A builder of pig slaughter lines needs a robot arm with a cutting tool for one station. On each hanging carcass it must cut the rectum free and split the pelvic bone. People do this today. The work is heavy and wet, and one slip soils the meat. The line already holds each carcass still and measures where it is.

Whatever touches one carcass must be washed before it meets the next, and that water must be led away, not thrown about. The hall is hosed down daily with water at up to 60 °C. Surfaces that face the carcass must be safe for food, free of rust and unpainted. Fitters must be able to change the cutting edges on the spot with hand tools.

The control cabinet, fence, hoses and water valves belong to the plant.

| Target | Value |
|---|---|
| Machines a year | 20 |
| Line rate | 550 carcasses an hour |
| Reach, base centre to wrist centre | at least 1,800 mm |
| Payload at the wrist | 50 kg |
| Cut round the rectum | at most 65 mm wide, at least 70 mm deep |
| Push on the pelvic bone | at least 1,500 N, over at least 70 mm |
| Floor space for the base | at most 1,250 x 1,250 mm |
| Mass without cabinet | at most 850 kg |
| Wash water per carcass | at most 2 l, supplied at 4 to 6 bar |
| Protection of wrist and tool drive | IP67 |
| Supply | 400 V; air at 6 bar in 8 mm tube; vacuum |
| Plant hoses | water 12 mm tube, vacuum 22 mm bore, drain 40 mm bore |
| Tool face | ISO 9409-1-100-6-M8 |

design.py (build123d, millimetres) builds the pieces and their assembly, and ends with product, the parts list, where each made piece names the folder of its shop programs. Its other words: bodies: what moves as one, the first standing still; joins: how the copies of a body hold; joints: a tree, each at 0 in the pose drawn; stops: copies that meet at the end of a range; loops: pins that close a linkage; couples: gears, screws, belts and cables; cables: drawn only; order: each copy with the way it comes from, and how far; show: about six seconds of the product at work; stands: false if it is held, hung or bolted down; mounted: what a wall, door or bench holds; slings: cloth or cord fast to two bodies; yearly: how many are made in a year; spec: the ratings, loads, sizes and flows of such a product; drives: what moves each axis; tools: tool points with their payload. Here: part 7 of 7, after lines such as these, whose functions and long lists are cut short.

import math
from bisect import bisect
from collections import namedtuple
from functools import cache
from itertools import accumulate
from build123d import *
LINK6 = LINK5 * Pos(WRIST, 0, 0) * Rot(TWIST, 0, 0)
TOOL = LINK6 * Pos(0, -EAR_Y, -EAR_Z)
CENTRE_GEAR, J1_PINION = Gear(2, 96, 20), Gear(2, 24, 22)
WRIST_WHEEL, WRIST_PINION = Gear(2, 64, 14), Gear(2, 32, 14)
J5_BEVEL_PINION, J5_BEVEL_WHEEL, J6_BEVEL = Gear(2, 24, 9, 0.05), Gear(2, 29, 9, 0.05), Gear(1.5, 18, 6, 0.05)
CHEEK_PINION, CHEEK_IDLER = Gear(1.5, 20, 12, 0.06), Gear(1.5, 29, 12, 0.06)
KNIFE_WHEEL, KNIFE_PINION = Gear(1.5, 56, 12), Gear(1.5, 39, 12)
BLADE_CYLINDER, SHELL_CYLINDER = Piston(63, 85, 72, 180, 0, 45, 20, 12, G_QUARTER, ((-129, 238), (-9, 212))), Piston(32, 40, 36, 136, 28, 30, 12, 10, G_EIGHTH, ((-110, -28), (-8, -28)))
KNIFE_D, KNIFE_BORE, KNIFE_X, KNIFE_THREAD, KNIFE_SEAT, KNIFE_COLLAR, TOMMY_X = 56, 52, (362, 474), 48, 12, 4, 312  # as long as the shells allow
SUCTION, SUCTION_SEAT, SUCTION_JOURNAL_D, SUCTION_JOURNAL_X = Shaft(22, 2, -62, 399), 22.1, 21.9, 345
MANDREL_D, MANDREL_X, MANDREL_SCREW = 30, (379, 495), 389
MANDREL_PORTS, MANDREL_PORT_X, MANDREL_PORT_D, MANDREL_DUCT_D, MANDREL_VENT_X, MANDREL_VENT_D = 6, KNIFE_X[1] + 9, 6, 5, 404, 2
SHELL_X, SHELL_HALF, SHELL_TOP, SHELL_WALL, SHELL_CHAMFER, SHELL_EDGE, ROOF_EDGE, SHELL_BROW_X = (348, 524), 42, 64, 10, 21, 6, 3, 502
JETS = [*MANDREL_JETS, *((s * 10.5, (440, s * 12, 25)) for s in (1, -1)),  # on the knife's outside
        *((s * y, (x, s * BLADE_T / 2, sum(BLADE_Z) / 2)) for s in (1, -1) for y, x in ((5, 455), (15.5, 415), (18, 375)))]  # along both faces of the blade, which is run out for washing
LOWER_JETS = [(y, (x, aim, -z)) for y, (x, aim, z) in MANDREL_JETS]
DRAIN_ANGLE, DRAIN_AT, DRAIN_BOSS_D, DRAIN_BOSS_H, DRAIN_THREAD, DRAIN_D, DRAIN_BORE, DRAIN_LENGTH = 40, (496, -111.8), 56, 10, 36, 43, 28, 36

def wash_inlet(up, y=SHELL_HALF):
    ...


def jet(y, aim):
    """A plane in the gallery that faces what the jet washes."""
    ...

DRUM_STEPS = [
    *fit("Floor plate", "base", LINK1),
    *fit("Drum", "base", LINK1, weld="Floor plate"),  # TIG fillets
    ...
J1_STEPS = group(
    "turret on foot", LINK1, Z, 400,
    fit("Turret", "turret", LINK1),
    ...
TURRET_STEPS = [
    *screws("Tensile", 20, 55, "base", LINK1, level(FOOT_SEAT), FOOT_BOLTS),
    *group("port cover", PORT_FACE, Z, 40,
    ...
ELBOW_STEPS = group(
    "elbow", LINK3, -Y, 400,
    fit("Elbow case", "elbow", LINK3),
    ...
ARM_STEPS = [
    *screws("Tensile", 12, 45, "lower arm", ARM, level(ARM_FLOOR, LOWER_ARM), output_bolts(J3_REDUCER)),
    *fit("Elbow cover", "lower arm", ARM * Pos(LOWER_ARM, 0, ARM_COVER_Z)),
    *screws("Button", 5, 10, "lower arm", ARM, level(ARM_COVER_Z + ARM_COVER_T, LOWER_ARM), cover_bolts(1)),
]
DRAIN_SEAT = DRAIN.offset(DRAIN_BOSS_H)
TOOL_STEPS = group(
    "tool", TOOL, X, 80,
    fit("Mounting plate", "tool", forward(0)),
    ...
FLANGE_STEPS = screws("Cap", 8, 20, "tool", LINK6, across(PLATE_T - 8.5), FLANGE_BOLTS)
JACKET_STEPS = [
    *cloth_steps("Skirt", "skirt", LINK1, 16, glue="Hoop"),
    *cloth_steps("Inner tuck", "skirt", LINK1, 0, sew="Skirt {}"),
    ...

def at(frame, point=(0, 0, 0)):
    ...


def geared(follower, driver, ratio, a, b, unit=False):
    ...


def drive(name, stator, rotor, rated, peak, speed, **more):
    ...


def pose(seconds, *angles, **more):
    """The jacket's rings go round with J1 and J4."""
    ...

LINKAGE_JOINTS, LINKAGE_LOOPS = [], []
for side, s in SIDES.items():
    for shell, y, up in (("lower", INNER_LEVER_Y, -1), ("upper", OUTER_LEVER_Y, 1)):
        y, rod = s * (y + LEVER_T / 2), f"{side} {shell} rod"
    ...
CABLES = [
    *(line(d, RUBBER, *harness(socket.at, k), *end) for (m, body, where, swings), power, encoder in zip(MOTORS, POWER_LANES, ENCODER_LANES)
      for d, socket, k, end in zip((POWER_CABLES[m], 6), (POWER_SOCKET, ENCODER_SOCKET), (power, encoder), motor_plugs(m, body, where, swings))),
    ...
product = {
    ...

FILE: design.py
    "loops": LINKAGE_LOOPS,
    "stops": [{"joint": name.lower() + tail, "at": end, "between": [f"{name} piston-1", f"{name} cylinder-1"]} for name, tail, c in (("Shell", "s", SHELL_CYLINDER), ("Blade", "", BLADE_CYLINDER)) for end in (0, c.stroke)],
    # The controller also turns the J5 motor with J4, and the J6 motor with J5, so that the axis beyond stays still; each ratio here is with the other joints still
    "couples": [
        geared("centre gear", "J1", 35, "J1 reducer input-1", "J1 reducer output-1", True),
        geared("J1 rotor", "centre gear", -CENTRE_GEAR.teeth / J1_PINION.teeth, "J1 pinion-1", "Centre gear-1"),
        geared("J2 rotor", "J2", 171, "J2 reducer input-1", "J2 reducer output-1", True),
        geared("J3 rotor", "J3", -145, "J3 reducer input-1", "J3 reducer output-1", True),
        geared("J4 tube", "J4", 36.6, "J4 reducer input-1", "J4 reducer output-1", True),
        geared("J4 rotor", "J4 tube", -WRIST_WHEEL.teeth / WRIST_PINION.teeth, "Wrist pinion-1", "J4 wheel-1"),
        geared("J5 input", "J5", 41, "J5 reducer input-1", "J5 reducer output-1", True),
        geared("J5 tube", "J5 input", -J5_BEVEL_WHEEL.teeth / J5_BEVEL_PINION.teeth, "J5 bevel pinion-1", "J5 bevel wheel-1"),
        geared("J5 rotor", "J5 tube", -WRIST_WHEEL.teeth / WRIST_PINION.teeth, "Wrist pinion-2", "J5 wheel-1"),
        geared("J6 input", "J6", 63, "J6 reducer input-1", "J6 reducer output-1", True),
        geared("head shaft", "J6 input", -1, "Head shaft-1", "J6 output pinion-1"),
        geared("idler", "head shaft", -CHEEK_PINION.teeth / CHEEK_IDLER.teeth, "Cheek idler-1", "Cheek pinion-2"),
        geared("cross shaft", "idler", -CHEEK_IDLER.teeth / CHEEK_PINION.teeth, "Cheek pinion-1", "Cheek idler-1"),
        geared("J6 shaft", "cross shaft", 1, "J6 bevel pinion-1", "Cross shaft-1"),
        geared("knife rotor", "knife", -KNIFE_WHEEL.teeth / KNIFE_PINION.teeth, "Knife pinion-1", "Knife wheel-1"),
    ],
    # J1 to J6, rated: the motor's torque through its gearing at 85 % or less, and never above the reducer's rating
    "drives": [
        drive("J1", "Large stator-1", "Large rotor-1", 1960, 4900, 175, brake=True),
        drive("J2", "Large stator-2", "Large rotor-2", 3136, 7800, 175, brake=True),
        drive("J3", "Elbow stator-1", "Elbow rotor-1", 1568, 3900, 175, brake=True),
        drive("J4", "Wrist stator-1", "Wrist rotor-1", 230, 660, 250, brake=True),
        drive("J5", "Wrist stator-2", "Wrist rotor-2", 245, 610, 250, brake=True, **{"with": "J4"}),
        drive("J6", "Wrist stator-3", "Wrist rotor-3", 190, 570, 355, brake=True, **{"with": "J5"}),
        drive("knife", "Servo-1", "Servo rotor-1", 1.8, 5.4, 9000),
        drive("blade", "Blade cylinder-1", "Blade piston-1", 1800, 1870, 400),  # the cabinet's regulator holds the air at 6 bar
        drive("shells", "Shell cylinder-1", "Shell piston-1", 410, 480, 100),  # pulling and pushing
    ],
    "tools": [{"on": "Tool flange-1", "at": at(LINK6), "payload_kg": 50}],  # the arm's rating, of which the knife tool takes a part
    "slings": [[f"Sleeve {side}-1", "skirt", "hood"] for side in ("left", "right", "welt")] + [[f"Wrist bag {side}-1", "forearm sleeve", "head"] for side in ("left", "right")],
    "cables": CABLES,
    "order": [*DRUM_STEPS, *J1_STEPS, *TURRET_STEPS, *ELBOW_STEPS, *ARM_STEPS, *JACKET_STEPS, *TOOL_STEPS, *FLANGE_STEPS],
    "show": [
        pose(1.5, -28, -14, -5, -30, 8, 35),
        pose(0.7, -28, -14, -5, -30, 8, 35, shells=SHELL_CYLINDER.stroke),
        pose(1.3, -28, -5, -2, -30, -8, 35, knife=1440),
        pose(0.4, -28, -5, -2, -30, -8, 35, blade=BLADE_CYLINDER.stroke),
        pose(0.8, -24, -12, -4, -24, 4, 25, blade=0),
        pose(1.2, 0, 0, 0, 0, 0, 0, shells=0),
        pose(0.5, 0, 0, 0, 0, 0, 0, blade=BLADE_CYLINDER.stroke, knife=2160),
        pose(0.5, 0, 0, 0, 0, 0, 0, blade=0, knife=2880),
    ],
    "stands": False,
    "mounted": ["Floor plate-1"],
    # Mass: the bare arm's 560 kg, with an estimate of 40 for the tool and 150 for floor plate, drum, rings and jacket.
    # IP67 is that of the wrist and of the tool's drive; the rest of the arm is kept dry by the jacket and its overpressure.
    # The air is sucked, so its pressure lies below the room's; the shells are open at the neck, and the wash water leaves them by its weight.
    "spec": {"grams": 750000, "volts": 400, "ip": 67, "mates": [["Tool flange-1", "PCD 100"]],
             "flows": [{"of": "air", "bar": 0.5, "in": at(TOOL, (MANDREL_PORT_X, MANDREL_D / 2 - 3, 0)), "out": at(TOOL, (SUCTION.start + 2, 0, 0)), "bore": 5},
                       *({"of": "water", "bar": 6, "in": at(TOOL * wash_inlet(up, SHELL_HALF + 5).location), "out": at(TOOL * jet(*jets[0]).location, (0, 0, 11)), "bore": 1.3}
                         for up, jets in ((1, JETS), (-1, LOWER_JETS))),
                       {"of": "water", "bar": 0, "in": at(TOOL, (KNIFE_X[1], 0, -60)), "out": at(TOOL * DRAIN_SEAT.location, (0, 0, DRAIN_LENGTH - 2)), "bore": 10}]},
}
